**Hand-over note after the visit**

The customer is the automation team of a maker of small optical sensors. They build their own lines and want one standard station that puts dots and beads of thin, light-curing adhesive on parts in trays. It is a free-standing workstation: two dispensing heads on a gantry over a work table, standing on its own control cabinet. Doing it by hand gives uneven bonds. They will take 25 a year.

- **Trays:** up to 500 x 450 mm, 10 kg and 40 mm high with parts. Their fixtures bolt to M6 holes on a 25 mm grid. Trays are loaded standing, at 850 to 1,100 mm above the floor.
- **Heads:** each has its own adhesive, from 200 ml cartridges at up to 5 bar, and carries 1.5 kg. They move independently across the width, and both reach the middle 250 mm.
- **Speed:** 2 m/s across, 1 m/s front to back, 100 mm/s vertically.
- **Placement:** within 0.05 mm of reference marks that the machine finds itself, in a hall at 15 to 35 °C.
- **Adhesive path:** dark throughout, and flushed without taking a head apart.
- **Stopping:** at rest within 0.2 s of the guard opening. No head may drop when power fails, and a drive that fails at full speed must not wreck the machine.
- **Guarding:** their team fits the guard or light curtain. The machine must not run without it.
- **Bay:** 1,100 wide, 900 deep, 1,600 high; floor limit 550 kg.
- **Supplies:** 230 V, 16 A, rated 2.5 kW; shop air at 6 bar. Indoors, IP20, EN 60204-1, two shifts.

Our side is a normal special-machine shop: turning, milling, grinding, sawing, sheet metal, welding, printing, wiring and assembly. Outside suppliers do castings, mouldings, extrusions, gears, stone, circuit boards and coatings.

# The design

## What moves, and what must stop it

I estimate 2.1 kg for a carriage and 1.6 kg for a head. With 1.5 kg of payload, 5.2 kg runs across at 2 m/s: ½ x 5.2 x 2² = 10.4 J. The bridge adds about 35 kg, so 45 kg runs front to back at 1 m/s: 23 J. Braking in about 0.08 s leaves time for the safety relay. It needs 5.2 x 2 / 0.08 = 130 N across and 45 x 1 / 0.08 = 560 N front to back.

## The tray stays still

If the table moved under a fixed gantry, a 450 mm tray with 450 mm of stroke would sweep 900 mm, the whole bay, before any housing. So the table is fixed and the bridge travels 500 mm.

The Y rails lie 690 mm apart on granite, 750 x 750 x 125 mm: 0.0703 m³ x 2,960 kg/m³ = 208 kg. Twice the thickness would bring the machine's estimated 435 kg to 643 kg, over the floor limit. Four levelling mounts carry the stone on a welded frame of 60 x 60 x 5 tube.

Each side has its own ironless linear motor, scale and size 20 rail. Together the motors give 174 N continuous and 600 N peak, or 13 m/s² at peak.

## Two heads on one track

A ball screw with 20 mm lead would turn at 6,000 rpm for 2 m/s. A 16 mm screw spanning 790 mm whips at roughly half that, and two heads would need two screws. Two coils in one magnet track need neither. Each gives 58 N continuous and 200 N peak: 200 / 5.2 = 38 m/s².

Each head travels 500 mm. Together they cover 706 mm, and both reach the middle 294 mm when the other is parked. They cannot pass, and their buffers touch at 205 mm between heads.

## A beam that resists twist

The heads hang 108 mm ahead of the rail seats, so they twist the beam more than they bend it. An open channel would be soft here. The core is a closed 6063 extrusion, 66 x 124 mm, with the magnet track sunk in its front. With I about 5.0 x 10⁶ mm⁴, both heads at mid-span give 102 x 792³ / (48 x 69,000 x 5.0 x 10⁶) = 0.003 mm of sag. Twist counts for more: with J about 2.0 x 10⁶ mm⁴, 102 x 108 x 792 x 221 / (4 x 26,000 x 2.0 x 10⁶) = 0.009 mm at the nozzle.

## Through the wall of the housing

Adhesive must not reach rails and magnets, so a stainless housing covers them. The bridge reaches its outside legs through a slot on each side, closed by a brush. The slot is 15 mm high. With 3 mm of running gap above and below, and a 1 mm cable cover, 8 mm remains for the tongue. That is thin for aluminium, so the arms are 42CrMo4.

## Aluminium on stone

Warming by 15 K, the beam outgrows the granite and steel arms by (811 x 23 - 690 x 6 - 121 x 12) x 10⁻⁶ x 15 = 0.20 mm. Bolted solid at both ends, it would push the rails apart. The right end is solid. The left stands on a steel plate with six blades, each 1.5 mm thick and at least 22 mm long. They bend at 3 x 210,000 x 1.5 x 0.20 / 22² = 390 MPa, about half the yield of tempered bar. Six ball-ended screws on carbide pads keep that end from twisting.

## The head climbs its own screw

A fixed head body would need a separate slide inside it. Instead the ball nut is held still in a bar that passes through windows in the body. Body, motor, screw and tool travel together for 50 mm. This lifts the 0.5 kg motor too, which hardly matters: 0.2 N m on a 2 mm lead gives 628 N, about 500 N after losses, against 30 N of weight. At 100 mm/s the screw turns at 3,000 rpm, the motor's rating. A 0.4 N m brake holds the head when power fails.

## Dark adhesive, lit marks

Each head has its own regulator and pressure tank on the cabinet's right side. One length of black hose runs to a valve in the head, and a steel tube and drilled channels lead on to the nozzle. The tank flushes the whole path. A valve at the tip would leave less fluid behind it, but would crowd the camera, so 107 mm of height lies between valve and tip.

The camera looks down through the nose, 6 mm beside the nozzle, at a spot lit by a red lamp. A small stepper with an M2 screw moves its lens by 4 mm for focus.

## Making twenty-five a year

This volume suits laser-cut and bent sheet for the cabinet, sawn tube for the frame, and milling for the blocks and plates. Milled pockets get corner radii that a cutter can leave. Only the beam core has a die of its own. It uses 25 x 0.79 = 20 m a year, about 170 kg, so one pressing run will be stock for years.

Guides, motors, scales, ball screws, bearings, valves, chains and nearly all electrics are bought.

## Power, cables and stopping

Two 72 V supplies feed four servo drives, and a 24 V supply feeds the Z motors. Chains of 38 and 50 mm bend radius carry cables of up to 5 mm. Electrical lines that continue past a Y chain meet plugs there, so a worn chain cable changes without touching the harness in the leg. The adhesive hose runs through unbroken.

A stop or an open guard brakes all axes at once, in 1 / 13 = 0.08 s for the bridge. After 0.3 s the contactors drop and the Z brakes close. If a drive fails, a pair of absorbers rated 50 J takes the bridge's 23 J and 600 N x 0.02 m = 12 J of thrust. Pairs of polyurethane buffers meet the heads.

## Building and reaching it

The wired panel goes into the frame, and the frame into the lower cabinet. The Y axes are set on the granite before it is lowered in. Legs, table and housing follow, then the beam, and last the heads, built aside. With the work plate off, two hatches reach grease nipples and scales. With its hose and leads unplugged, the tool leaves each head with four screws.

## Check against the brief

**Tray:** met. The heads cover 706 x 500 mm. The raised nozzle stands 51 mm over the plate, 11 mm clear of a 40 mm tray. The surface is 972 mm above the floor, with M6 on the 25 mm grid. If 10 kg bore on a line midway between bearers, the plate would sag about 0.01 mm.

**Heads:** shared middle met at 294 mm; separate adhesives met with a tank each, 5 bar with tanks and valves for 7, and 1.5 kg with 500 N of lift against 30.

**Speeds:** met; the drives are rated for 2 m/s, 1 m/s and 100 mm/s.

**Placement within 0.05 mm:** to be tested, over the temperature range.

**Dark path and flushing:** met by layout; flushing to be tested.

**Stopping in 0.2 s:** to be tested with the relay's delay. Holding the heads: met, with 0.4 N m of brake against 30 N x 0.002 m / 2π = 0.01 N m. Failed drive: absorbers met on energy; the buffers' estimated 8 mm of crush leaves out 200 N x 0.008 m = 1.6 J of thrust. That and the motor's blow on the vertical end stops must be worked out, then tested.

**Guarding:** met; a guard socket feeds the safety relay, and while it is empty the drives give no torque.

**Bay:** met at 971 of 1,100 wide over the tanks, 803 of 900 deep with the beam fully back, and 1,433 of 1,600 high with heads raised.

**Mass:** met at an estimated 435 of 550 kg.

**Power:** continuous load met at about 72 x 14.6 + 182 + 108 = 1,340 W before supply losses. Short peaks can reach 72 x 40 + 350 + 108 = 3,340 W; the drives must be limited together, unless the buyer confirms that 2.5 kW is a continuous rating. Shop air: met, 6 bar for regulators of up to 5.

**IP20, EN 60204-1 and two-shift life:** to be tested.

These weak spots stay open. Both heads share the front-to-back motion, so they dispense together only along one row, which the buyer must confirm. The lowest nozzle position is 1 mm over the plate, and the hard stop uses 0.8 of that; its give must be worked out. The leg shoes clear the deck by 2 mm, but the mounts can lower the granite by 4, so they need a stop. Fluid between valve and tip can drip; if trials show it, the valve must move nearer the tip.

design.py (build123d, millimetres) builds the pieces and their assembly, and ends with product, the parts list, where each made piece names the folder of its shop programs. Its other words: bodies: what moves as one, the first standing still; joins: how the copies of a body hold; joints: a tree, each at 0 in the pose drawn; after: joints that move first; holds_by: the pair that keeps a setting, or hand, or load; lifts_off: kept on by its weight, or free to be pulled out; couples: gears, screws, belts and cables; cables: drawn only; order: each copy with the way it comes from, and how far; show: about six seconds of the product at work; bends: pressed aside as the other moves; yearly: how many are made in a year; spec: the ratings, loads, sizes and flows of such a product; drives: what moves each axis; tools: tool points with their payload; unit: two parts of one bought reducer or screw; tolerances: datums, sizes and fits that matter, by piece. Part 1 of 4:

FILE: design.py
"""Dual-head gantry workstation: a linear-motor bridge with two dispensing heads, on a control cabinet."""

from collections import defaultdict
from functools import cache
from math import cos, radians, sin, tan

from build123d import *


UP, DOWN, RIGHT, LEFT, BACK, FRONT = (0, 0, 1), (0, 0, -1), (1, 0, 0), (-1, 0, 0), (0, 1, 0), (0, -1, 0)
BOTH = (-1, 1)

# ---- Threads (ISO 261), clearance holes (ISO 273) and counterbores for ISO 4762 heads
PITCH = {2: 0.4, 3: 0.5, 4: 0.7, 5: 0.8, 6: 1, 8: 1.25, 14: 1.5, 16: 2}  # M14 is the fine thread of the shock absorbers
TAP_DRILL = {2: 1.6, 3: 2.5, 4: 3.3, 5: 4.2, 6: 5, 8: 6.8, 14: 12.5, 16: 14}
CLEARANCE = {2: 2.4, 3: 3.4, 4: 4.5, 5: 5.5, 6: 6.6, 8: 9}
COUNTERBORE = {3: 6, 4: 7.5, 5: 9.5, 6: 11, 8: 14.5}
DRILL_POINT, LEAD_IN = 140, 0.3
PIN_PRESS, PIN_SLIP = {3: 2.98, 6: 5.97}, {3: 3.02, 6: 6.02}  # reamed holes for ISO 2338 m6 dowels
CLINCH_HOLE, STUD_D = 5.4, 4  # self-clinching M4 nuts and studs

# ---- Cabinet
CAB_W, CAB_D, CAB_R, SKIN = 900, 790, 50, 1.5
FLOOR_Z, BAND_Z, HOOD_Z, DECK_Z, PAN = 52, 540, 658, 850, 2
SEAM_X, SEAM = 360, 0.2  # the skins close at the rear
FOOT_D, FOOT_X, FOOT_Y = 100, 400, 345
FEET = [(i * FOOT_X, j * FOOT_Y) for i in BOTH for j in BOTH]
DECK_OPENING = (758, 758)  # under the housing
TAB = (40, 36)  # lap tabs behind the band
DOOR_X, DOOR_Z, DOOR_GAP, DOOR_RIM = (-340, 340), (125, 510), 2, 16  # rear door
DOOR_MID = (sum(DOOR_X) / 2, sum(DOOR_Z) / 2)
DOOR_W, DOOR_H = DOOR_X[1] - DOOR_X[0] - 2 * DOOR_GAP, DOOR_Z[1] - DOOR_Z[0] - 2 * DOOR_GAP
LOCK_X, LOCK_FLATS, HINGE_Z, HINGE_OUT, DOOR_STOP_Z = DOOR_W / 2 - 30, 20, 120, 6, 80
PANEL_HOLE, PANEL_KEY = 22.5, (3.2, 13)  # IEC 60947-5-1 hole for 22 mm devices, with its key notch
FAN_AT, FAN_CUT = (210, 230), 125  # services on the right side, in y and z
MAINS_AT, NETWORK_AT, GUARD_AT, TUB_EARTH = (280, 370), (210, 450), (145, 450), (210, 375)
STOP_BUTTON_AT, RESET_AT, ISOLATOR_AT, STOP_PLATE, STOP_CUT = (-250, 760), (-185, 760), (260, 760), 80, 44  # on the right side
STOP_PLATE_BOLTS = [(i * 31, j * 31) for i in BOTH for j in BOTH]
AIR_Z, AIR_PLATE, TANK_Y, REGULATOR_Y, SERVICE_Y = 770, (56, 130), (-120, 15), (-55, 80), 145  # air and adhesive outside the right side
AIR_BOLTS, TANK_D, TANK_AXIS = [(0, j * (AIR_PLATE[1] / 2 - 6)) for j in BOTH], 60, 40
GLAND_Y, GLAND_Z = (*TANK_Y, SERVICE_Y + 45), 677
BAND_EARTH, HOOD_EARTH, DOOR_EARTH = (100, 575), (60, 680), (40 - DOOR_W / 2, 0)  # studs at the rear

# ---- Welded frame of 60 x 60 x 5 tube
TUBE, TUBE_WALL, TUBE_R, POST_PLATE = 60, 5, 10, 16
FRAME_Z = (FLOOR_Z + PAN, 660)
POST_L = FRAME_Z[1] - FRAME_Z[0] - 2 * POST_PLATE
UPRIGHT_L, UPRIGHT_Y = FRAME_Z[1] - FRAME_Z[0] - 2 * TUBE, 60
LONG_RAIL_L, CROSS_RAIL_L = 2 * FOOT_X - TUBE, 2 * FOOT_Y - TUBE
PAD_X, PAD_Y, PAD_D, PAD_H, PAD_HOLE = 220, 210, 58, 35, 13
PADS = [(i * PAD_X, j * PAD_Y) for i in BOTH for j in BOTH]
HOOD_BOLT_X = 120

# ---- Electrical panel
PANEL_W, PANEL_H, PANEL_RIM, PANEL_Z = 730, 456, 18, sum(FRAME_Z) / 2
PANEL_BOLT_Z = (-205, 205)
DIN_L, DIN_H, DIN_Z, DIN_BOLT_X = 700, 7.5, (-130, 70), (-330, -110, 110, 330)  # EN 60715 top-hat rail, 35 x 7.5
EARTH_AT, END_BRACKET_X = (330, -195), 340
BOARD, BOARD_T, BOARD_AT, STANDOFF_H = (110, 70), 1.6, (-275, -38), 12
BOARD_HOLES = [(i * (BOARD[0] / 2 - 5), j * (BOARD[1] / 2 - 5)) for i in BOTH for j in BOTH]
SUPPLY_SOCKET, BUS_SOCKET, TOOL_SOCKETS, LAMP_SOCKETS = (45, 0), (-45, 0), [(25, 28), (-25, 28)], [(15, -28), (-15, -28)]

# ---- Granite base and table
GRANITE = (750, 750, 125)
GRANITE_Z = FRAME_Z[1] + PAD_H + GRANITE[2]
HOUSING_W, HOUSING_D, HOUSING_Z, HOUSING_R, HOUSING_EAR = 784, 776, 964, 8, 18
HOUSING_EARTH, HATCH_W, HATCH_RIM, SPANNER_HOLE = (60, 200), 520, 5, 36  # under the work plate
SLOT_Z = (870, 885)  # behind the side seam, a slot for the bridge's tongues
STRIP_T, STRIP_BOLT_Y = 10, (-330, -110, 110, 330)
PLATE, PLATE_T, PLATE_Y, GRID, GRID_N = 600, 8, -66, 25, 23
BEARER, BEARER_Y, TABLE_POST_X, TABLE_POST = (540, 30, 30), (-225, 0, 225), 90, (40, 24, 0.5)
PLATE_BOLTS = [(x, y) for x in (-250, 0, 250) for y in BEARER_Y]
PLATE_PINS, PLATE_SLOT = [(i * 200, 0) for i in BOTH], 7
TABLE_POST_L, BEARER_SINK = HOUSING_Z - SKIN - BEARER[2] - GRANITE_Z, 18

# ---- Y axis: x outward from the rail, y from the carriage's middle, z from the granite; under the housing
RAIL_X, BRIDGE_Y, Y_RANGE = 345, 70, (-320, 180)
Y_RAIL, Y_BLOCK, Y_BLOCK_Y = (20, 17.5, 740), (44, 30, 77.5), 55  # size 20 guide: width, height, length
Y_RAIL_BOLTS, Y_BLOCK_BOLTS = range(-330, 331, 60), [(i * 16, j * 18) for i in BOTH for j in BOTH]
Y_RAIL_PINS, Y_PIN_PROUD = [(Y_RAIL[0] / 2 + 3, y) for y in (-300, 0, 300)], 4  # datum of the right rail
TRACK_H, TRACK_DEPTH, TRACK_SLOT = 21, 50, 7  # ironless U-channel, the same on X and Y
Y_TRACK_X, Y_TRACK_L, Y_TRACK_BOLTS = -55, 750, range(-350, 351, 100)
Y_COIL_X, Y_COIL_L, Y_COIL_BOLTS, COIL_H = -47, 198, (-75, -25, 25, 75), 17
Y_SCALE_X, Y_SCALE_W, Y_SCALE_L, Y_HEAD_BOLTS = -32, 8, 600, (-12, 12)
Y_CAR_X, Y_CAR_L, Y_CAR_Z, Y_RIB_Z = (-80, 27), 200, (30, 42), 19
LUG_X, LUG_W, LUG_TIP, LUG_BOLTS, Y_FLAG_W = -140, 50, (-112, 20), [(-100, -14), (-100, 14)], 102
FLEX_W, FLEX_L, FLEX_Z, FLEX_PAD, FLEX_STRIP, FLEX_BLADE, FLEX_RELIEF = 50, 160, (42, 54), 72, 14, 1.5, 0.5
FLEX_BOLTS, SPACER_BOLTS = ([(i * 14, j * y) for i in BOTH for j in BOTH] for y in (26, 55))
ARM_BOLTS = [(x, j * (FLEX_L - FLEX_STRIP) / 2) for x in (-17, 0, 17) for j in BOTH]
ARM_T, ARM_X, TONGUE_T, TONGUE_X, TONGUE_W, TONGUE_RAMP = 16, 34, 8, 87, 108, (43, 3)
ARM_DUCT, DUCT_H, DUCT_COVER_X, DUCT_COVER_T = (34, 65), 5.5, 28, 1
THRUST_Y, THRUST_T, THRUST_H, THRUST_Z, THRUST_X, THRUST_BOLT_X = 92, 16, 30, 65, (-19, 0, 19), 9.5
Y_STOP, Y_STOP_X, Y_STOP_Y, Y_STOP_BOLT_X, Y_STOP_SEAT, Y_SWITCH_AT = (46, 36, 45), -130, 318, 15, 28, (16, -12)
ABSORBER_Z, ABSORBER_L, ABSORBER_OUT, ABSORBER_STROKE = 33, 114, 38, 20  # each takes 11 J of the coasting bridge, and 6 J more under full thrust
Y_CHAIN_X, Y_CHAIN, Y_CHAIN_R, Y_CHAIN_ENDS, CHAIN_RUN = -185, (58, 20), 38, (20, BRIDGE_Y + 20), 350
Y_CHAIN_TOP, Y_BRACKET_W, Y_BRACKET_WAIST, Y_EARTH_Z = 100, 128, 62, 85
Y_PLUG_Y, Y_PLUG_Z, Y_PLUG_L, Y_PLUG_BOLTS = 43, (68, 94), 22, [(-10, 74), (10, 74)]
CABLE_BORE_Y, CABLE_BORE_D = 65, 60

# ---- Legs, in the same frame
LEG_X, LEG_Y, LEG_D, LEG_TOP, LEG_CHAMFER, LEG_ROUND = (51, 94), 26, 120, 312, 2, 5
SHOE_Z, TOE_Y, TOE_R = (32, 58), -81, 40
LEG_BOLT_X, LEG_BOLT_Y, LEG_BORE_X, LEG_BORE_Y, LEG_BORE_D = (60.5, 81), 47, 74, 23.5, 25
LEG_PIN_Y, LEG_TOP_BOLT_Y = 34, 44
SHOE_BOLTS = [(x, LEG_Y + j * LEG_BOLT_Y) for x in LEG_BOLT_X for j in BOTH]

# ---- Beam: x from its middle, y from the rail seats, z from its centre line
BEAM_Y, BEAM_Z = 84, 1194
CORE_L, CORE_D, CORE_H, CHANNEL = 792, 66, 124, (39, 24)  # behind the covers
CORE_PORTS = [(y, j * z) for y, z in ((7, 54), (45, 16)) for j in BOTH]
X_RAIL, X_BLOCK, X_RAIL_Z = (15, 12.5, 790), (34, 24, 57), 38  # size 15 guide: width, height, length
X_RAIL_BOLTS, X_BLOCK_BOLTS = range(-360, 361, 60), [(i * 13, j * 13) for i in BOTH for j in BOTH]
X_TRACK_L, X_TRACK_BOLTS, CORE_WINDOW = 790, range(-350, 351, 100), (335, -38)
X_SCALE_Z, X_SCALE_W = 59.5, 5  # the scale lies on the centre line of both read heads
END_X, END_T, CHEEK_T = 414, 15, 10
COVER_Y, COVER_TOP, COVER_BACK, COVER_H, COVER_T, COVER_R, SLOT_TOP = -46, 107, 143, 105, 6, 2, 77
CHEEK = [(-47, -62), (129, -62), (144, -44), (144, 86), (126, 108), (-47, 108)]
COVER_BOLT_X, COVER_BOLT_Z, LIP_BOLT_Z, TOP_BOLT_Y = END_X + END_T / 2, (-38, 0, 38), (82, 92), (-20, 20, 60, 100)
CHEEK_BOLTS, X_TRIP_AT, X_TRIP_OUT = [(-18, 88), (112, 88), (116, -38), (-14, -15)], (-30, 63.5), 11.5  # from inside
X_BUFFERS, X_BUFFER_L, FIN_NOTCH = [(-31, -15), (-31, 15)], 22, (34, 18)  # a pair takes a head's 10.5 J in 8 of its 11 mm of stroke
TRAY_BOLTS, TRAY_BOLT_Y, TRAY_EARTH, X_PLUG_X, X_PLUG = range(-360, 361, 180), 54, (372, 113), 220, (40, 26, 16)
X_CHAIN, X_CHAIN_R, X_CHAIN_Y, X_CHAIN_FIXED, X_CHAIN_MOVING = (29, 20), 50, (82.5, 113), -38, 47

# ---- X carriages, in the beam's frame, x from the head's axis toward the middle of the beam
HEAD_X, HEAD_END, X_TRAVEL = (-249, 225), 353, 500
X_CAR_X, X_CAR_Y, X_CAR_H, X_CAR_END_H, X_CAR_NOSE, X_BLOCK_X = (-31, 80.5), (-36, -24), 128, 114, (-38, 52), (-2.5, 61.5)
X_COIL_X, X_COIL_BOLTS, X_HEAD_BOLTS = (-48, 90), (-24, 21, 66), ((38.5, X_SCALE_Z), (45.5, X_SCALE_Z))
BRACKET_BOLTS, BRACKET_PINS = [(i * 25.5, j * 58.5) for i in BOTH for j in BOTH], [(12, 58.5), (-12, -58.5)]
CHAIN_ARM_X, CHAIN_ARM_T, CHAIN_ARM_BOLTS, ARM_EARTH = (45, 90), 3, (0, 32, 54), (72, 63)
X_END_SWITCH, X_GAP_SWITCHES, SWITCH_GAP = (-26, -30), [(86.5, -30), (86.5, -19)], 1  # the inner switches pass each other
SLOT_LANES, SLOT_CABLE_Z = (-10, -6.1, 6.4, 11.5), 71.5  # Z switches, adhesive, tool and Z motor pass the beam's slot

# ---- Heads: x and y from the ball screw's axis, z from the beam's centre line
HEAD_Y, Z_TRAVEL, SCREW_LEAD = -24, 50, 2
BRACKET_W, BRACKET_Y, BRACKET_ARM, BRACKET_RECESS = 62, (23, 46, 72), 10, (-26, 40)
GUSSET_X, GUSSET_T, GUSSET_BOLTS, BAR_BOLTS = 24, 4, [(29, 21), (29, -5)], [(-7, -5), (4, -5)]
Z_SWITCH_BOLTS, Z_TRIPS = [(34, 35), (34, -20)], [(15, 37.1), (15, -72.5)]  # going down, the switch trips 0.2 below zero, with room to brake
BAR_Y, BAR_Z, NUT_D = (-12.5, 11.5), (-12, 2), 14
Z_STOP_AT, Z_STOP_GAP, Z_STOP_SCREW = (17.6, -1.5), 0.8, (35, 2.8)  # the body lands on it while the nozzle is still clear of the plate
NUT_BOLTS = [(10.5 * cos(radians(a)), 10.5 * sin(radians(a))) for a in (30, 150, 210, 330)]
BODY, BODY_Z, WINDOW_Y, WINDOW_Z, NICHE_W, NICHE_TOP = 42, (-124, 62), (-15, 13), (-109, 34), 23, 33.5
PANE_W, PANE_T, PANE_Z, PANE_R = 26, 2, (-94.5, 35), 6
Z_RAIL, Z_BLOCK, Z_BLOCK_Z, Z_RAIL_HOLES = (12, 8, 195), (27, 13, 34.7), 39, [25 * k - 112.5 for k in range(8)]  # size 12 guide
Z_BLOCK_BOLTS, Z_RAIL_PINS, Z_PIN_PROUD = [(i * 10, j * 7.5) for i in BOTH for j in BOTH], [(Z_RAIL[0] / 2 + 1.5, z) for z in (-87.5, 12.5)], 2.5
BEARING, SEAT_Z, SHIM = (6, 17, 6), 48, 0.3  # 706 angular-contact pair
SHOULDER_BORE = 14  # plain, in the two shoulders that clamp the outer rings
SCREW_Z, COUPLING_Z, HUB_SCREWS = (-65, 76), 68.5, [(5.25, 4), (5.25, 19)]
MOUNT_TOP, MOUNT_BOLTS, SIGHT_HOLE_Z = 105, [(i * 7, j * 15) for i in BOTH for j in BOTH], 88
MOTOR_BOLTS, MOTOR_PILOT, MOTOR_Z = [(i * 15.5, j * 15.5) for i in BOTH for j in BOTH], 22, (11, 52, 62, 80)  # NEMA 17
NOSE_W, NOSE_Y, NOSE_Z, NOSE_KNEE, NOSE_TIP_Y = 35, (-17, 13), (-204, -128), -154, 2
NOSE_BOLTS, NOSE_PINS = [(i * 14.5, y) for i in BOTH for y in (-8, 6)], [(i * 14.5, -1) for i in BOTH]
TIP_PLATE_T, TIP_Y, TIP_L, TIP_BOLTS, TIP_PINS = 8, -7, 9, [(-12.5, -9), (12.5, -9)], [(-6.5, -13.5), (6.5, -13.5)]
FEED_Y, FEED_D, FEED_BORE, FEED_SOCKET, BLOCK_TOP = -24.5, 5, 2, 5.5, -95
VALVE_AT, VALVE_D, VALVE_L, VALVE_BARB = (0, -15, -114), 9, 13, (-6, -105)  # inside the body
POST_X, POST_Y, POST_ENDS, HOLDER_Z, HOLDER_T = 15, -33, (-207, -187), (-178, -157), 8
POST_D, POST_THREAD, SPACER_L, SEAL_GROOVE, PORT_GROOVE, CHANNEL_Z = 3, 6, 18, (6.6, 1.4), (7.4, 0.8), -207.5
BLOCK_BOLTS, FITTING_BOLTS = [(-7, -32), (7, -32)], [(-4, -8), (4, -8)]
OPTIC, LENS_SCREW_AT, LENS_PINS, LENS_Z, LENS_TRAVEL = (-6, -6), (4, 3), [(-1, 3), (6, -9)], (-138.5, -130.5), 2
LENS_PIN_D, LENS_GUIDE, LENS_SLIDE_W, LENS_SLIDE_Y = 3, (3.4, 1.2), 20.6, (-13, 9)  # square guide holes: width, corner radius
MAGNET, MAGNET_SEAT, PRELOAD_GAPS = (3, 2), 2.92, (0.6, 0.8)  # from each preload magnet to its steel pin
HOME_AT, LAMP, LAMP_BOLTS, TOOL_SOCKET_Z = (-6.5, 4), (16, 6, 7), [(OPTIC[0] + i * 5.5, -207.5) for i in BOTH], (-98, -78)

# ---- Frames of the sub-assemblies
BEAM = Pos(0, BEAM_Y, BEAM_Z)
HEADS = [Pos(x, HEAD_Y, BEAM_Z) for x in HEAD_X]
TRACKS = [Pos(i * RAIL_X, 0, GRANITE_Z) * Rot(0, 0, turn) for i, turn in zip(BOTH, (180, 0))]
SIDES = [Pos(0, BRIDGE_Y, 0) * track for track in TRACKS]
PANEL = Pos(0, UPRIGHT_Y + TUBE / 2, PANEL_Z)
DOOR = Pos(DOOR_MID[0], CAB_D / 2, DOOR_MID[1])
LEG_TO_BEAM = Vector(RAIL_X, BRIDGE_Y - BEAM_Y, GRANITE_Z - BEAM_Z)


# ==== Features that the pieces share


def plan(z):
    """A sketch plane in x and y, which extrudes upward."""
    return Plane.XY.offset(z)


def side(x):
    """A sketch plane in y and z, which extrudes to the right."""
    return Plane.YZ.offset(x)


def front(y):
    """A sketch plane in x and z, which extrudes to the front."""
    return Plane.XZ.offset(-y)


def at_x(x, spots):
    return [(x, y, z) for y, z in spots]


def at_y(y, spots):
    return [(x, y, z) for x, z in spots]


def at_z(z, spots):
    return [(x, y, z) for x, y in spots]


def facing(spot, way):
    return Plane(origin=spot, z_dir=way).location


def about(width, middle=0):
    return middle - width / 2, middle + width / 2


def span(u, v, r=0, mode=Mode.ADD):
    """A rectangle in the open sketch, between two pairs of bounds."""
    with Locations((sum(u) / 2, sum(v) / 2)):
        size = abs(u[1] - u[0]), abs(v[1] - v[0])
        RectangleRounded(*size, r, mode=mode) if r else Rectangle(*size, mode=mode)


def outline(corners, mode=Mode.ADD):
    """A polygon in the open sketch; a third number rounds that corner."""
    face = Face(Wire.make_polygon([c[:2] for c in corners]))
    for u, v, r in (c for c in corners if len(c) > 2 and c[2]):
        face = face.fillet_2d(r, [face.vertices().sort_by_distance((u, v, 0))[0]])
    add(face if face.normal_at().Z > 0 else -face, mode=mode)


def mirrored(half):
    """The corners of a whole outline from those of its right half."""
    return half + [(-c[0], *c[1:]) for c in reversed(half)]


def folded(corners, t, r):
    """The section of bent sheet in the open sketch: the metal lies left of the corners' line."""
    points = [Vector(*c) for c in corners]
    ways = [(b - a).normalized() for a, b in zip(points, points[1:])]
    near, far = [], []
    for k, p in enumerate(points):
        a, b = ways[max(k - 1, 0)], ways[min(k, len(ways) - 1)]
        q = p + Vector(-a.Y - b.Y, a.X + b.X) * (t / (1 + a.dot(b)))
        turn = a.cross(b).Z
        radii = (0, 0) if abs(turn) < 1e-6 else (r + t, r) if turn > 0 else (r, r + t)
        near.append((p.X, p.Y, radii[0]))
        far.append((q.X, q.Y, radii[1]))
    outline(near + far[::-1])


def turned(*profile):
    """A solid of revolution about z from (radius, z) corners."""
    points = [(r, 0, z) for k, (r, z) in enumerate(profile) if (r, z) != profile[k - 1]]
    return Solid.revolve(Face(Wire.make_polygon(points)), 360, Axis.Z)


def sink(spots, way, *profile):
    """Cuts one hole at each spot; way points out of the face, and the profile is (diameter, depth)."""
    with Locations(*[facing(spot, way) for spot in spots]):
        add(turned((0, 0), *[(d / 2, -depth) for d, depth in profile], (0, -profile[-1][1])), mode=Mode.SUBTRACT)


def point(d, depth):
    return (d, depth), (0, depth + d / 2 / tan(radians(DRILL_POINT / 2)))


def drilled(spots, way, d, depth, blind=False):
    sink(spots, way, (d, 0), *(point(d, depth) if blind else [(d, depth)]))


def tapped(spots, way, m, depth, blind=True):
    runout = [(TAP_DRILL[m], depth), *point(TAP_DRILL[m], depth + 2 * PITCH[m])] if blind else []
    sink(spots, way, (m, 0), (m, depth), *runout)


def cleared(spots, way, m, depth, sunk=0):
    head = [(COUNTERBORE[m], 0), (COUNTERBORE[m], sunk)] if sunk else []
    sink(spots, way, *head, (CLEARANCE[m], sunk), (CLEARANCE[m], depth))


def reamed(spots, way, d, depth, blind=True):
    pilot = round(d - 0.2, 1)
    runout = [(pilot, depth), *point(pilot, depth + 1)] if blind else []
    sink(spots, way, (d + 2 * LEAD_IN, 0), (d, LEAD_IN), (d, depth), *runout)


def keyed_hole(mode=Mode.ADD):
    """The hole of a 22 mm device in the open sketch, notched at the top against turning."""
    Circle(PANEL_HOLE / 2, mode=mode)
    span(about(PANEL_KEY[0]), (0, PANEL_KEY[1]), mode=mode)


def left_hand(piece):
    with BuildPart() as other:
        add(mirror(piece, about=Plane.YZ, mode=Mode.PRIVATE))
    return other.part


# ==== Frame


def tube_section():
    RectangleRounded(TUBE, TUBE, TUBE_R)
    RectangleRounded(TUBE - 2 * TUBE_WALL, TUBE - 2 * TUBE_WALL, TUBE_R - TUBE_WALL, mode=Mode.SUBTRACT)


def make_frame_post():
    with BuildPart() as post:
        with BuildSketch():
            tube_section()
        extrude(amount=POST_L / 2, both=True)
    return post.part


def make_post_plate():
    """Closes a post; its M16 takes a foot below, and a lifting eye for the bare frame above. The finished machine rides on a pallet truck."""
    with BuildPart() as plate:
        with BuildSketch():
            RectangleRounded(TUBE, TUBE, TUBE_R)
        extrude(amount=POST_PLATE)
        tapped([(0, 0, POST_PLATE)], UP, 16, POST_PLATE, blind=False)
    return plate.part


def make_long_rail():
    with BuildPart() as rail:
        with BuildSketch(Plane.YZ):
            tube_section()
        extrude(amount=LONG_RAIL_L / 2, both=True)
        tapped([(i * HOOD_BOLT_X, 0, TUBE / 2) for i in BOTH], UP, 5, TUBE_WALL, blind=False)
    return rail.part


def make_cross_rail():
    with BuildPart() as rail:
        with BuildSketch(Plane.XZ):
            tube_section()
        extrude(amount=CROSS_RAIL_L / 2, both=True)
        drilled([(0, j * PAD_Y, TUBE / 2) for j in BOTH], UP, PAD_HOLE, TUBE)  # for the studs of the granite's mounts
    return rail.part


def make_panel_upright():
    with BuildPart() as upright:
        with BuildSketch():
            tube_section()
        extrude(amount=UPRIGHT_L / 2, both=True)
        tapped([(0, TUBE / 2, z) for z in PANEL_BOLT_Z], BACK, 5, TUBE_WALL, blind=False)
    return upright.part


# ==== Cabinet


def inside_skin():
    RectangleRounded(CAB_W - 2 * SKIN, CAB_D - 2 * SKIN, CAB_R - SKIN)


def skin_section():
    RectangleRounded(CAB_W, CAB_D, CAB_R)
    RectangleRounded(CAB_W - 2 * SKIN, CAB_D - 2 * SKIN, CAB_R - SKIN, mode=Mode.SUBTRACT)
    span(about(SEAM, SEAM_X), about(4 * SKIN, CAB_D / 2), mode=Mode.SUBTRACT)


def make_floor_pan():
    with BuildPart() as pan:
        with BuildSketch():
            inside_skin()
            with Locations(*FEET):
                Circle(9, mode=Mode.SUBTRACT)
        extrude(amount=PAN)
    return pan.part


def make_lower_skin():
    with BuildPart() as skin:
        with BuildSketch():
            skin_section()
        extrude(amount=BAND_Z - FLOOR_Z)
        with BuildSketch(front(CAB_D / 2).shift_origin((0, CAB_D / 2, -FLOOR_Z))):  # door
            span(DOOR_X, DOOR_Z, 2)
        extrude(amount=SKIN, mode=Mode.SUBTRACT)
        with BuildSketch(side(CAB_W / 2).shift_origin((CAB_W / 2, 0, -FLOOR_Z))):  # services
            span(about(FAN_CUT, FAN_AT[0]), about(FAN_CUT, FAN_AT[1]), 2)
            with Locations(NETWORK_AT, GUARD_AT):
                keyed_hole()
            with Locations(MAINS_AT):
                Circle(8.25)
            with Locations(TUB_EARTH):
                Circle(STUD_D / 2)
        extrude(amount=-SKIN, mode=Mode.SUBTRACT)
    return skin.part


def make_belt_band():
    """Lies captive between the lower tub and the hood, on their lap tabs."""
    with BuildPart() as band:
        with BuildSketch():
            skin_section()
        extrude(amount=HOOD_Z - BAND_Z - SEAM)
        drilled([(BAND_EARTH[0], CAB_D / 2, BAND_EARTH[1] - BAND_Z)], BACK, STUD_D, SKIN)
    return band.part


def switch_plate_bolts(at):
    return [(at[0] + u, at[1] + v) for u, v in STOP_PLATE_BOLTS]


def hood_nuts():
    """Where the switch plates and the air units are screwed to the right side."""
    air = [(y + u, AIR_Z + v) for y in (*TANK_Y, *REGULATOR_Y, SERVICE_Y) for u, v in AIR_BOLTS]
    return switch_plate_bolts(STOP_BUTTON_AT) + switch_plate_bolts(ISOLATOR_AT) + air


def make_upper_skin():
    with BuildPart() as skin:
        with BuildSketch():
            skin_section()
        extrude(amount=DECK_Z - HOOD_Z)
        with BuildSketch(side(CAB_W / 2).shift_origin((CAB_W / 2, 0, -HOOD_Z))):  # switches, air units and hose glands
            with Locations(STOP_BUTTON_AT, ISOLATOR_AT):
                Circle(STOP_CUT / 2)
            with Locations(RESET_AT):
                keyed_hole()
            with Locations(*hood_nuts()):
                Circle(CLINCH_HOLE / 2)
            with Locations(*[(y, GLAND_Z) for y in GLAND_Y]):
                Circle(6.25)
        extrude(amount=-SKIN, mode=Mode.SUBTRACT)
        drilled([(HOOD_EARTH[0], CAB_D / 2, HOOD_EARTH[1] - HOOD_Z)], BACK, STUD_D, SKIN)
    return skin.part


def make_stop_button_plate():
    """With it the stop button or the isolator comes out from outside; it is bare, so that its screws earth it"""
    with BuildPart() as plate:
        with BuildSketch():
            RectangleRounded(STOP_PLATE, STOP_PLATE, 8)
            keyed_hole(Mode.SUBTRACT)
        extrude(amount=SKIN)
        cleared(at_z(SKIN, STOP_PLATE_BOLTS), UP, 4, SKIN)
    return plate.part


def make_deck():
    with BuildPart() as deck:
        with BuildSketch():
            inside_skin()
            RectangleRounded(*DECK_OPENING, 8, mode=Mode.SUBTRACT)
            with Locations(*[(i * (HOUSING_W - STRIP_T) / 2, y) for i in BOTH for y in STRIP_BOLT_Y]):
                Circle(CLEARANCE[4] / 2, mode=Mode.SUBTRACT)
        extrude(amount=PAN)
    return deck.part


def make_lap_tab():
    with BuildPart() as tab:
        with BuildSketch():
            RectangleRounded(*TAB, 5)
        extrude(amount=SKIN)
    return tab.part


def make_hood_bracket():
    reach = CAB_D / 2 - SKIN - FOOT_Y
    with BuildPart() as bracket:
        with BuildSketch(Plane.YZ):
            folded([(-15, 0), (reach, 0), (reach, 35)], PAN, PAN)
        extrude(amount=25, both=True)
        drilled([(0, 0, PAN)], UP, 7, PAN)
    return bracket.part


def make_rear_door():
    with BuildPart() as door:
        with BuildSketch(Plane.YZ):
            folded([(-DOOR_RIM, -DOOR_H / 2), (0, -DOOR_H / 2), (0, DOOR_H / 2), (-DOOR_RIM, DOOR_H / 2)], SKIN, SKIN)
        extrude(amount=DOOR_W / 2, both=True)
        with BuildSketch(front(0)):
            with Locations((LOCK_X, 0)):  # two flats keep the lock from turning
                Circle(PANEL_HOLE / 2)
                Rectangle(PANEL_HOLE, LOCK_FLATS + 0.3, mode=Mode.INTERSECT)
            with Locations(DOOR_EARTH):
                Circle(STUD_D / 2)
            with Locations((-100, DOOR_H / 2 - 70)), GridLocations(90, 12, 4, 6):  # air outlet
                SlotOverall(75, 4)
        extrude(amount=SKIN, mode=Mode.SUBTRACT)
    return door.part


def make_electrical_panel():
    with BuildPart() as panel:
        with BuildSketch(Plane.YZ):
            folded([(PANEL_RIM, PANEL_H / 2), (0, PANEL_H / 2), (0, -PANEL_H / 2), (PANEL_RIM, -PANEL_H / 2)], PAN, PAN)
        extrude(amount=PANEL_W / 2, both=True)
        drilled([(i * PAD_X, PAN, z) for i in BOTH for z in PANEL_BOLT_Z], BACK, 7, PAN)
        drilled([(x, PAN, z) for x in DIN_BOLT_X for z in DIN_Z], BACK, CLINCH_HOLE, PAN)
        drilled(at_y(PAN, [EARTH_AT]), BACK, STUD_D, PAN)
        drilled([(BOARD_AT[0] + x, PAN, BOARD_AT[1] + z) for x, z in BOARD_HOLES], BACK, 4.2, PAN)
    return panel.part


def make_tool_board():
    """Drives and homes both lens steppers, and dims both lamps"""
    with BuildPart() as board:
        with BuildSketch():
            Rectangle(*BOARD)
            with Locations(*BOARD_HOLES):
                Circle(1.6, mode=Mode.SUBTRACT)
        extrude(amount=BOARD_T)
    return board.part


# ==== Table


def make_table_housing():
    """A folded tray, open side down; front and back wrap round the corners, whose seams stay unwelded"""
    x, y, bend = HOUSING_W / 2, HOUSING_D / 2, 2 * SKIN
    skirt, wall, ear = DECK_Z + 1 - HOUSING_Z, SLOT_Z[1] - HOUSING_Z, y - HOUSING_EAR
    with BuildPart() as housing:
        with BuildSketch(Plane.YZ):
            folded([(y, skirt), (y, 0), (-y, 0), (-y, skirt)], SKIN, SKIN)
        extrude(amount=x - HOUSING_R - 1, both=True)
        with BuildSketch(Plane.XZ):
            folded([(x, wall), (x, 0), (-x, 0), (-x, wall)], SKIN, SKIN)
        extrude(amount=ear - 0.5, both=True)
        with BuildSketch(plan(skirt)):
            for j in BOTH:
                folded([(j * x, j * ear), (j * x, j * y), (-j * x, j * y), (-j * x, j * ear)], SKIN, HOUSING_R - SKIN)
        extrude(amount=-skirt - bend)
        with BuildSketch():  # the top reaches into the corners, between the bends' reliefs
            tab = [(x - HOUSING_R - 1, ear - 0.5, 0), (x - bend, ear - 0.5, 0), (x - bend, ear + 0.5, 0), (x - 0.8, ear + 0.5, 0),
                   (x - 0.8, y - 0.8, HOUSING_R - 1), (x - HOUSING_R, y - 0.8, 0), (x - HOUSING_R, y - bend, 0), (x - HOUSING_R - 1, y - bend, 0)]
            for i in BOTH:
                for j in BOTH:
                    outline([(i * u, j * v, r) for u, v, r in tab])
        extrude(amount=-SKIN)
        with BuildSketch():  # with the work plate off, the Y axes are greased, wiped and set through these
            for near, far in zip(BEARER_Y, BEARER_Y[1:]):
                span(about(HATCH_W), about(far - near - BEARER[1] - 2 * HATCH_RIM, PLATE_Y + (near + far) / 2), 20)
            with Locations(*[(i * PAD_X, PAD_Y) for i in BOTH]):
                Circle(SPANNER_HOLE / 2)
        extrude(amount=-SKIN, mode=Mode.SUBTRACT)
        drilled([(u, PLATE_Y + v, 0) for u, v in PLATE_BOLTS], UP, 6, SKIN)
        drilled([(u, PLATE_Y + v, 0) for u, v in PLATE_PINS], UP, 8, SKIN)
        drilled([(*HOUSING_EARTH, 0)], UP, STUD_D, SKIN)
    return housing.part


def make_side_strip():
    with BuildPart() as strip:
        with BuildSketch(Plane.XZ):
            span(about(STRIP_T), (0, SLOT_Z[0] - DECK_Z))
        extrude(amount=HOUSING_D / 2 - HOUSING_EAR - 1, both=True)
        tapped([(0, y, 0) for y in STRIP_BOLT_Y], DOWN, 4, 10)
    return strip.part


def make_table_post():
    r, bore, edge = TABLE_POST[0] / 2, TABLE_POST[1] / 2, TABLE_POST[2]
    with BuildPart() as post:
        with BuildSketch(Plane.XZ):
            outline([(bore, 0), (r - edge, 0), (r, edge), (r, TABLE_POST_L - edge), (r - edge, TABLE_POST_L), (bore, TABLE_POST_L)])
        revolve(axis=Axis.Z)
    return post.part


def make_table_bearer():
    length, width, height = BEARER
    with BuildPart() as bearer:
        with BuildSketch():
            RectangleRounded(length, width, 3)
        extrude(amount=height)
        cleared([(i * TABLE_POST_X, 0, height) for i in BOTH], UP, 8, height, BEARER_SINK)
        reamed(at_z(height, PLATE_PINS), UP, PIN_PRESS[6], 8)
        tapped([(x, 0, height) for x, y in PLATE_BOLTS if y == 0], UP, 4, 10)
    return bearer.part


def grid_holes():
    steps = [GRID * (k - GRID_N // 2) for k in range(GRID_N)]
    return [(x, y) for y in steps for x in steps if (x, y) not in PLATE_BOLTS + PLATE_PINS]


def make_work_plate():
    """M6 on a 25 mm grid; nine of the places take its own screws, and two its dowels."""
    threads = [Wire.make_circle(3, Plane(spot)) for spot in at_z(0, grid_holes())]
    with BuildPart() as plate:
        with BuildSketch(mode=Mode.PRIVATE) as blank:
            RectangleRounded(PLATE, PLATE, 6)
        extrude(Face(blank.wire(), threads), amount=PLATE_T, dir=UP)
        cleared(at_z(PLATE_T, PLATE_BOLTS), UP, 4, PLATE_T, 4.5)
        drilled(at_z(PLATE_T, PLATE_PINS[:1]), UP, PIN_SLIP[6], PLATE_T)  # reamed
        with BuildSketch(), Locations(PLATE_PINS[1]):  # the second dowel only keeps it from turning
            SlotOverall(PLATE_SLOT, PIN_SLIP[6])
        extrude(amount=PLATE_T, mode=Mode.SUBTRACT)
    return plate.part


# ==== Y axis and legs


def make_y_carriage():
    (x0, x1), (z0, z1), y, lug, (neck, tip) = Y_CAR_X, Y_CAR_Z, Y_CAR_L / 2, LUG_W / 2, LUG_TIP
    rear = [(x1, y, 4), (x0, y, 10), (x0, lug, 12), (neck, lug, 4), (neck, tip / 2, 8.5), (LUG_X, tip / 2, 2)]
    with BuildPart() as carriage:
        with BuildSketch(plan(z0)):
            outline(rear + [(u, -v, r) for u, v, r in reversed(rear)])
        extrude(amount=z1 - z0)
        with BuildSketch(plan(Y_RIB_Z)):  # the rib carries coil and read head, and is the datum of the blocks
            span((Y_TRACK_X + 1, -Y_BLOCK[0] / 2), about(Y_CAR_L))
        extrude(amount=z0 - Y_RIB_Z)
        cleared([(u, j * Y_BLOCK_Y + v, z1) for j in BOTH for u, v in Y_BLOCK_BOLTS], UP, 5, z1 - z0, 6)
        cleared([(Y_COIL_X, v, z1) for v in Y_COIL_BOLTS], UP, 4, z1 - Y_RIB_Z, 5)
        cleared([(Y_SCALE_X, v, z1) for v in Y_HEAD_BOLTS], UP, 3, z1 - Y_RIB_Z, 4)
        drilled([(Y_COIL_X, 0, z1), (Y_SCALE_X, 0, z1)], UP, 9, z1 - Y_RIB_Z)  # cable ways
        tapped(at_z(z1, FLEX_BOLTS + SPACER_BOLTS + [(i * THRUST_BOLT_X, j * THRUST_Y) for i in BOTH for j in BOTH]), UP, 5, z1 - z0, blind=False)
        tapped(at_z(z1, LUG_BOLTS), UP, 4, z1 - z0, blind=False)
    return carriage.part


def bridge_seat(bolts):
    """The block that flexure and spacer start from."""
    with BuildPart() as seat:
        with BuildSketch(plan(FLEX_Z[0])):
            RectangleRounded(FLEX_W, FLEX_L, 3)
        extrude(amount=FLEX_Z[1] - FLEX_Z[0])
        with BuildSketch(plan(FLEX_Z[1])):  # only the end strips touch the arm
            Rectangle(FLEX_W, FLEX_L - 2 * FLEX_STRIP)
        extrude(amount=-FLEX_RELIEF, mode=Mode.SUBTRACT)
        cleared(at_z(FLEX_Z[1] - FLEX_RELIEF, bolts), UP, 5, FLEX_Z[1] - FLEX_Z[0], 5.5)
        tapped(at_z(FLEX_Z[1], ARM_BOLTS), UP, 5, FLEX_Z[1] - FLEX_Z[0], blind=False)
    return seat.part


def make_bridge_spacer():  # the fixed end of the bridge
    return bridge_seat(SPACER_BOLTS)


def make_flexure_plate():
    """Six short blades let the left end of the bridge yield along the beam, and keep it stiff in pitch"""
    near, far, pitch = FLEX_PAD / 2, FLEX_L / 2 - FLEX_STRIP, 19
    with BuildPart() as flexure:
        add(bridge_seat(FLEX_BOLTS))
        with BuildSketch(plan(FLEX_Z[0])):
            with GridLocations(pitch, near + far, 4, 2):
                RectangleRounded(pitch - FLEX_BLADE, far - near, 4)
        extrude(amount=FLEX_Z[1] - FLEX_Z[0], mode=Mode.SUBTRACT)
        with BuildSketch(plan(FLEX_Z[0])):  # only the centre pad touches the carriage
            for j in BOTH:
                span(about(FLEX_W), (j * (near - 2), j * FLEX_L / 2))
        extrude(amount=FLEX_RELIEF, mode=Mode.SUBTRACT)
    return flexure.part


def make_thrust_flange():
    """Its three ball-ended screws stop the yielding end from twisting"""
    with BuildPart() as flange:
        with BuildSketch():
            RectangleRounded(FLEX_W + 2, THRUST_T, 2)
        extrude(amount=THRUST_H)
        cleared([(i * THRUST_BOLT_X, 0, THRUST_H) for i in BOTH], UP, 5, THRUST_H)
        tapped([(x, THRUST_T / 2, THRUST_Z - Y_CAR_Z[1]) for x in THRUST_X], BACK, 6, THRUST_T, blind=False)
    return flange.part


def tongue_ramps():
    """Where the chamfer mill's tip starts beside each edge of the tongue; it leaves outward."""
    return [(TONGUE_RAMP[0], LEG_Y + j * (TONGUE_W / 2 + 1), FLEX_Z[1] + TONGUE_T - TONGUE_RAMP[1] - 1) for j in BOTH]


def make_right_bridge_arm():
    """Reaches from the carriage through the housing's slot into the leg"""
    x0, y, z, (near, far), cut = -FLEX_W / 2, FLEX_L / 2, FLEX_Z[1], about(TONGUE_W, LEG_Y), TONGUE_RAMP[1] + 1
    with BuildPart() as arm:
        with BuildSketch(plan(z)):
            outline([(x0, -y, 2), (26, -y, 4), (26, near, 6.5), (TONGUE_X, near, 6), (TONGUE_X, far, 6), (x0, far, 2)])
        extrude(amount=ARM_T)
        with BuildSketch(plan(z + TONGUE_T)):
            span((ARM_X, TONGUE_X), about(FLEX_L))
        extrude(amount=ARM_T, mode=Mode.SUBTRACT)
        for u, v, w in tongue_ramps():  # ramps lift the bristles of the slot's brush
            with BuildSketch(side(u)):
                outline([(v, w), (v + cut, w + cut), (v - cut, w + cut)])
            extrude(amount=TONGUE_X - u, mode=Mode.SUBTRACT)
            sink([(u, v, w + cut)], UP, (2 * cut, 0), (0, cut))
        with BuildSketch(plan(z)):  # cable duct, roofed as far as the inside of the leg
            span((x0, TONGUE_X), ARM_DUCT)
        extrude(amount=DUCT_H, mode=Mode.SUBTRACT)
        with BuildSketch(plan(z)):
            span((LEG_X[0] + 4, TONGUE_X + 10), ARM_DUCT, 6.5)
        extrude(amount=TONGUE_T, mode=Mode.SUBTRACT)
        cleared(at_z(z + ARM_T, ARM_BOLTS), UP, 5, ARM_T, 6)
        cleared(at_z(z + TONGUE_T, SHOE_BOLTS), UP, 6, TONGUE_T)
    return arm.part


def make_left_bridge_arm():
    return left_hand(make_right_bridge_arm())


def make_duct_cover():
    """Floors the cable duct through the slot, once the harness lies in it"""
    with BuildPart() as cover:
        with BuildSketch():
            span((DUCT_COVER_X, TONGUE_X), about(TONGUE_W), 6)
        extrude(amount=DUCT_COVER_T)
        cleared([(x, y - LEG_Y, DUCT_COVER_T) for x, y in SHOE_BOLTS], UP, 6, DUCT_COVER_T)
    return cover.part


def make_right_leg_shoe():
    (x0, x1), (z0, z1) = LEG_X, SHOE_Z
    with BuildPart() as shoe:
        with BuildSketch(plan(z0)):
            outline([(x0, TOE_Y), (x1, TOE_Y, TOE_R), (x1, LEG_Y + LEG_D / 2, 2), (x0, LEG_Y + LEG_D / 2, 2)])
        extrude(amount=z1 - z0)
        with BuildSketch(plan(FLEX_Z[1] - DUCT_COVER_T)):  # seat of the tongue
            span((x0 - 10, TONGUE_X + 0.5), about(TONGUE_W + 1, LEG_Y), 5.5)
        extrude(amount=TONGUE_T, mode=Mode.SUBTRACT)
        cleared(at_z(z0, SHOE_BOLTS), DOWN, 6, z1 - z0, 7)
    return shoe.part


def make_left_leg_shoe():
    return left_hand(make_right_leg_shoe())


def make_leg():
    (x0, x1), seat, hem = LEG_X, FLEX_Z[1] + TONGUE_T, SHOE_Z[1] + 0.2
    with BuildPart() as leg:
        with BuildSketch(plan(hem)):
            span(LEG_X, about(LEG_D))
        extrude(amount=LEG_TOP - hem)
        chamfer(leg.edges().filter_by(Axis.Z).group_by(Axis.X)[-1], LEG_CHAMFER)
        fillet(leg.edges().group_by(Axis.Z)[-1].sort_by(Axis.X)[0], LEG_ROUND)
        with BuildSketch(plan(hem)):  # seat of the tongue
            span((x0 - 10, TONGUE_X + 0.5), about(TONGUE_W + 1), 5.5)
        extrude(amount=seat - hem, mode=Mode.SUBTRACT)
        with BuildSketch(plan(seat)):  # room for the cables to turn
            span((x0 + 4, TONGUE_X), about(2 * LEG_BOLT_Y - 16), 6)
        extrude(amount=20, mode=Mode.SUBTRACT)
        drilled([(LEG_BORE_X, j * LEG_BORE_Y, LEG_TOP) for j in BOTH], UP, LEG_BORE_D, LEG_TOP - seat)
        tapped([(x, y - LEG_Y, seat) for x, y in SHOE_BOLTS], DOWN, 6, 19)
        tapped([(LEG_BOLT_X[0], j * LEG_TOP_BOLT_Y, LEG_TOP) for j in BOTH], UP, 8, 19)
        reamed([(LEG_BOLT_X[0], j * LEG_PIN_Y, LEG_TOP) for j in BOTH], UP, PIN_PRESS[6], 8)
    return leg.part


def make_y_stop():
    """Holds a shock absorber, and a limit switch across its top"""
    width, length, height = Y_STOP
    with BuildPart() as stop:
        with BuildSketch():
            RectangleRounded(width, length, 2)
        extrude(amount=height)
        cleared([(i * Y_STOP_BOLT_X, 0, height) for i in BOTH], UP, 6, height, height - Y_STOP_SEAT)
        tapped([(i * Y_SWITCH_AT[0], Y_SWITCH_AT[1], height) for i in BOTH], UP, 3, 6)
        tapped([(0, -length / 2, ABSORBER_Z)], FRONT, 14, length, blind=False)
    return stop.part


def make_y_chain_bracket():
    """The same to front and rear, so that it serves on both sides"""
    z0, z1, toe = Y_CAR_Z[1], Y_CHAIN_TOP, LUG_BOLTS[0][0] + 12
    with BuildPart() as bracket:
        with BuildSketch(Plane.XZ):
            folded([(Y_CHAIN_X - Y_CHAIN[0] / 2, z1), (LUG_X, z1), (LUG_X, z0), (toe, z0)], PAN, PAN)
        extrude(amount=Y_BRACKET_W / 2, both=True)
        with BuildSketch(side(LUG_X)):  # the foot stays clear of the stops
            for j in BOTH:
                span(about(Y_BRACKET_W, j * (LUG_W + Y_BRACKET_W) / 2), (0, Y_BRACKET_WAIST), 3)
        extrude(amount=toe - LUG_X, mode=Mode.SUBTRACT)
        with BuildSketch(plan(z0)):  # its ears pass beside the stops, under the limit switches
            span((toe - 14, toe), about(Y_FLAG_W), 2)
        extrude(amount=PAN)
        with BuildSketch(side(LUG_X)):  # windows and screws of the plug
            for j in BOTH:
                span(about(32, j * Y_PLUG_Y), about(10, 2 * Y_CHAIN_R + Y_CHAIN[1] / 2), 2)
                with Locations(*[(j * Y_PLUG_Y + y, z) for y, z in Y_PLUG_BOLTS]):
                    Circle(CLEARANCE[4] / 2)
            with Locations((0, Y_EARTH_Z)):
                Circle(STUD_D / 2)
        extrude(amount=PAN, mode=Mode.SUBTRACT)
        cleared(at_z(z0 + PAN, LUG_BOLTS), UP, 4, PAN)
        cleared([(Y_CHAIN_X + x, 0, z1 + PAN) for x in chain_bolts(Y_CHAIN)], UP, 4, PAN)
    return bracket.part


# ==== Beam


def core_section(stock=0):
    """Outline and void of the extrusion, in y and z; stock lies on the face that is milled."""
    (deep, wide), h = CHANNEL, CORE_H / 2
    outer = [(deep, wide / 2), (-stock, wide / 2), (-stock, h), (CORE_D, h)]
    void = [(47, 7), (52, 12), (52, 20), (49, 23), (41, 23), (36, 18), (13, 18), (11, 20), (11, 45), (14, 48), (14, h - 8), (16, h - 6), (CORE_D - 7, h - 6), (CORE_D - 5, h - 8)]
    return [half + [(y, -z) for y, z in reversed(half)] for half in (outer, void)]


def make_beam_core():
    outer, void = core_section()
    shoulder = X_RAIL_Z - X_RAIL[0] / 2
    with BuildPart() as core:
        with BuildSketch(Plane.YZ):
            outline(outer)
            outline(void, Mode.SUBTRACT)
            span((-2, 0), (shoulder - 4, shoulder))  # datum of the upper rail
        extrude(amount=CORE_L / 2, both=True)
        with BuildSketch(front(CORE_D)):  # cable windows
            for i in BOTH:
                span(about(60, i * CORE_WINDOW[0]), about(26, CORE_WINDOW[1]), 8)
        extrude(amount=5, mode=Mode.SUBTRACT)
        tapped([(x, 0, j * X_RAIL_Z) for x in X_RAIL_BOLTS for j in BOTH], FRONT, 4, 11, blind=False)
        drilled([(x, CORE_D, 0) for x in X_TRACK_BOLTS], BACK, 9, 5)  # the key reaches the track's screws
        drilled([(x, CHANNEL[0], 0) for x in X_TRACK_BOLTS], FRONT, 4.8, 8)  # M4, coarse clearance
        tapped([(x, TRAY_BOLT_Y, -CORE_H / 2) for x in TRAY_BOLTS], DOWN, 4, 6, blind=False)
        for i in BOTH:
            tapped(at_x(i * CORE_L / 2, CORE_PORTS), (i, 0, 0), 6, 15)
    return core.part


def beam_bolts():
    """Where the right end block is bolted and pinned to its leg: front, pin, rear."""
    return [(LEG_TO_BEAM.X + LEG_BOLT_X[0], LEG_TO_BEAM.Y + LEG_Y + y) for y in (-LEG_TOP_BOLT_Y, -LEG_PIN_Y, LEG_TOP_BOLT_Y)]

def make_right_end_block():
    """Joins core and leg, and carries the covers."""
    x0, x1, low, y, top = CORE_L / 2, END_X + END_T, -CORE_H / 2, COVER_Y + SKIN, COVER_TOP - SKIN
    (near, pin, far), seat = beam_bolts(), COVER_Y + COVER_T
    with BuildPart() as block:
        with BuildSketch(side(END_X)):
            outline([(seat, low), (126, low), (140, -43), (140, 84), (123, top), (y, top, 3), (y, COVER_H / 2 + 11), (seat, COVER_H / 2 + 3, 8.5)])
        extrude(amount=END_T)
        with BuildSketch(side(x0)):
            outline([(seat, low), (CORE_D + 2, low), (CORE_D + 2, -low, 3), (0, -low, 3), (0, low + 16, 8.5), (seat, low + 16)])
            span((-FIN_NOTCH[0], FIN_NOTCH[0]), about(FIN_NOTCH[1]), 8.5, Mode.SUBTRACT)  # the coil runs in while the buffers give
        extrude(amount=END_X - x0)
        with BuildSketch(side(x0)):  # cable arch over the leg's bore
            span(about(27, far[1] - LEG_TOP_BOLT_Y + LEG_BORE_Y), about(72, low), 8.5)
        extrude(amount=x1 - x0, mode=Mode.SUBTRACT)
        cleared(at_x(x1, CORE_PORTS), RIGHT, 6, x1 - x0, 6.5)
        cleared(at_x(END_X, CHEEK_BOLTS), LEFT, 4, END_T)
        tapped(at_x(END_X, X_BUFFERS), LEFT, 4, 7)
        tapped([(END_X, *X_TRIP_AT)], LEFT, 4, END_T, blind=False)
        cleared([(*near, low)], DOWN, 8, 16)
        cleared([(*far, -low)], UP, 8, CORE_H, 40)
        reamed([(*pin, low)], DOWN, PIN_SLIP[6], 9)
        tapped([(COVER_BOLT_X, seat, z) for z in COVER_BOLT_Z] + [(COVER_BOLT_X, y, z) for z in LIP_BOLT_Z], FRONT, 4, 8)
        tapped([(COVER_BOLT_X, v, top) for v in TOP_BOLT_Y], UP, 4, 8)
    return block.part


def make_left_end_block():
    return left_hand(make_right_end_block())


def make_right_end_plate():
    with BuildPart() as plate:
        with BuildSketch(side(END_X + END_T)):
            outline([(y, z, 0 if y < 0 else 6) for y, z in CHEEK])
        extrude(amount=CHEEK_T)
        tapped(at_x(END_X + END_T, CHEEK_BOLTS), LEFT, 4, 6.5)
    return plate.part


def make_left_end_plate():
    return left_hand(make_right_end_plate())


COVER_HALF = END_X + END_T - 0.5


def make_top_cover():
    with BuildPart() as cover:
        with BuildSketch(Plane.YZ):
            folded([(COVER_BACK, -42), (COVER_BACK, 85), (125, COVER_TOP), (COVER_Y, COVER_TOP), (COVER_Y, COVER_H / 2 + 2)], SKIN, SKIN)
        extrude(amount=COVER_HALF, both=True)
        with BuildSketch(front(COVER_Y)):  # the slot for the carriages
            span(about(2 * END_X), (0, SLOT_TOP), 1)
        extrude(amount=-SKIN, mode=Mode.SUBTRACT)
        cleared([(i * COVER_BOLT_X, COVER_Y, z) for i in BOTH for z in LIP_BOLT_Z], FRONT, 4, SKIN)
        cleared([(i * COVER_BOLT_X, y, COVER_TOP) for i in BOTH for y in TOP_BOLT_Y], UP, 4, SKIN)
    return cover.part


def make_front_cover():
    """Flat bar with rounded edges, stiff enough to span the beam 4 clear of the carriages."""
    with BuildPart() as cover:
        with BuildSketch(Plane.YZ):
            span((COVER_Y, COVER_Y + COVER_T), about(COVER_H), COVER_R)
        extrude(amount=COVER_HALF, both=True)
        cleared([(i * COVER_BOLT_X, COVER_Y, z) for i in BOTH for z in COVER_BOLT_Z], FRONT, 4, COVER_T)
    return cover.part


def make_chain_tray():
    z = -CORE_H / 2 - SKIN
    with BuildPart() as tray:
        with BuildSketch(Plane.YZ):
            folded([(TRAY_BOLT_Y - 10, z), (130, z), (COVER_BACK, -44)], SKIN, SKIN)
        extrude(amount=CORE_L / 2 - 1, both=True)
        cleared([(x, TRAY_BOLT_Y, z) for x in TRAY_BOLTS], DOWN, 4, SKIN)
        cleared(at_z(z, [spot for k in (0, 1) for spot in x_chain_anchors(k) + x_plug_bolts(k)]), DOWN, 4, SKIN)
        drilled([(*TRAY_EARTH, z)], DOWN, STUD_D, SKIN)
    return tray.part


# ==== X carriages


def make_carriage_plate():
    """The same above and below its middle, so that the right carriage is the left one turned over."""
    (x0, x1), (y0, y1), t, h, end, (tip, nose) = X_CAR_X, X_CAR_Y, X_CAR_Y[1] - X_CAR_Y[0], X_CAR_H / 2, X_CAR_END_H / 2, X_CAR_NOSE
    upper = [(tip, nose / 2, 2), (x0, nose / 2 + x0 - tip, 8), (x0, h, 2), (58, h, 2), (58 + h - end, end, 8), (x1, end, 2)]
    with BuildPart() as plate:
        with BuildSketch(front(y1)):
            outline(upper + [(x, -z, r) for x, z, r in reversed(upper)])
        extrude(amount=t)
        cleared([(x + u, y0, j * X_RAIL_Z + v) for x in X_BLOCK_X for j in BOTH for u, v in X_BLOCK_BOLTS], FRONT, 4, t, 5)
        cleared([(x, y0, 0) for x in X_COIL_BOLTS], FRONT, 4, t, 5)
        cleared([(x, y0, j * z) for x, z in X_HEAD_BOLTS for j in BOTH], FRONT, 3, t, 5)
        tapped(at_y(y0, BRACKET_BOLTS), FRONT, 4, t, blind=False)
        reamed(at_y(y0, BRACKET_PINS), FRONT, PIN_PRESS[3], 5)
        tapped(at_x(x1, X_BUFFERS), RIGHT, 4, 7)
        for j in BOTH:
            tapped([(x, y0 + t / 2, j * h) for x in CHAIN_ARM_BOLTS], (0, 0, j), 3, 7)
            drilled([(*X_END_SWITCH, j * h)], (0, 0, j), CLEARANCE[3], 1, blind=True)  # room for the tip of the switch's screw
    return plate.part


def make_chain_arm():
    """Reaches over the core to the cable chain, and trips the other carriage's inner switch"""
    x0, (y0, y1), (a0, a1), end, t = X_CAR_X[0], X_CAR_Y, CHAIN_ARM_X, X_CHAIN_Y[1] + X_CHAIN[0] / 2, CHAIN_ARM_T
    with BuildPart() as arm:
        with BuildSketch(plan(-t / 2)):
            outline([(x0, y0, 2), (a1, y0, 2), (a1, end, 4), (a0, end, 4), (a0, y1, 3), (x0, y1, 2)])
        extrude(amount=t)
        cleared([(x, (y0 + y1) / 2, t / 2) for x in CHAIN_ARM_BOLTS], UP, 3, t)
        tapped(at_z(t / 2, [X_END_SWITCH, *X_GAP_SWITCHES]), UP, 3, t, blind=False)
        drilled([(*ARM_EARTH, t / 2)], UP, STUD_D, t)
        cleared([(X_CHAIN_MOVING + 20, y + v, t / 2) for y in X_CHAIN_Y for v in chain_bolts(X_CHAIN)], UP, 4, t)
    return arm.part


def make_carriage_bracket():
    """Reaches round both edges of the front cover."""
    (y0, y1, y2), h, seat = BRACKET_Y, X_CAR_H / 2, BODY / 2 + Z_BLOCK[1]
    with BuildPart() as bracket:
        with BuildSketch(Plane.YZ):
            outline([(y0, -h), (y2, -h), (y2, BRACKET_ARM - h), (y1, BRACKET_ARM - h), (y1, h - BRACKET_ARM), (y2, h - BRACKET_ARM), (y2, h), (y0, h)])
        extrude(amount=BRACKET_W / 2, both=True)
        with BuildSketch(front(seat)):  # channel for the Z blocks; its left wall is their datum
            span((-Z_BLOCK[0] / 2, Z_BLOCK[0] / 2 + 2), about(X_CAR_H))
        extrude(amount=seat - y0, mode=Mode.SUBTRACT)
        with BuildSketch(front(y1)):  # seats of gussets and switches
            for i in BOTH:
                span((i * GUSSET_X, i * BRACKET_W), (BRACKET_RECESS[0] - 3, BRACKET_RECESS[1] + 3), 4.5)
        extrude(amount=y1 - y0, mode=Mode.SUBTRACT)
        cleared([(u, y1, j * Z_BLOCK_Z + v) for j in BOTH for u, v in Z_BLOCK_BOLTS], BACK, 3, y1 - seat, 5)
        cleared(at_y(y0, BRACKET_BOLTS), FRONT, 4, y2 - y0, 8)
        reamed(at_y(y2, BRACKET_PINS), BACK, PIN_SLIP[3], 6)
        for i in BOTH:
            tapped(at_x(i * GUSSET_X, GUSSET_BOLTS), (i, 0, 0), 3, GUSSET_X - Z_BLOCK[0] / 2, blind=False)
        tapped(at_x(-GUSSET_X, Z_SWITCH_BOLTS), LEFT, 3, 6)
    return bracket.part


def make_gusset():
    with BuildPart() as gusset:
        with BuildSketch(Plane.YZ):
            with BuildLine():
                Polyline((24, 29), (37, 29), (37, -14), (-14, -14), (-14, BAR_Z[1]), (-8, BAR_Z[1]))
                RadiusArc((-8, BAR_Z[1]), (24, 29), -38)
            make_face()
        extrude(amount=GUSSET_T / 2, both=True)
        cleared(at_x(GUSSET_T / 2, GUSSET_BOLTS + BAR_BOLTS), RIGHT, 3, GUSSET_T)
    return gusset.part


def make_nut_bar():
    """Holds the ball nut still, through the windows of the travelling body."""
    t = BAR_Z[1] - BAR_Z[0]
    with BuildPart() as bar:
        with BuildSketch(plan(BAR_Z[0])):
            span(about(2 * GUSSET_X), BAR_Y, 1)
        extrude(amount=t)
        sink([(0, 0, BAR_Z[1])], UP, (NUT_D + 1.2, 0), (NUT_D + 0.2, 0.5), (NUT_D + 0.2, t))
        tapped(at_z(BAR_Z[1], NUT_BOLTS), UP, 3, 7.5)
        tapped([(*Z_STOP_AT, BAR_Z[1])], UP, 4, 9)
        for i in BOTH:
            tapped(at_x(i * GUSSET_X, BAR_BOLTS), (i, 0, 0), 3, 7.5)
    return bar.part


# ==== Heads


def square_section(front_chamfer, back_chamfer):
    h = BODY / 2
    outline(mirrored([(h - front_chamfer, -h), (h, front_chamfer - h), (h, h - back_chamfer), (h - back_chamfer, h)]))
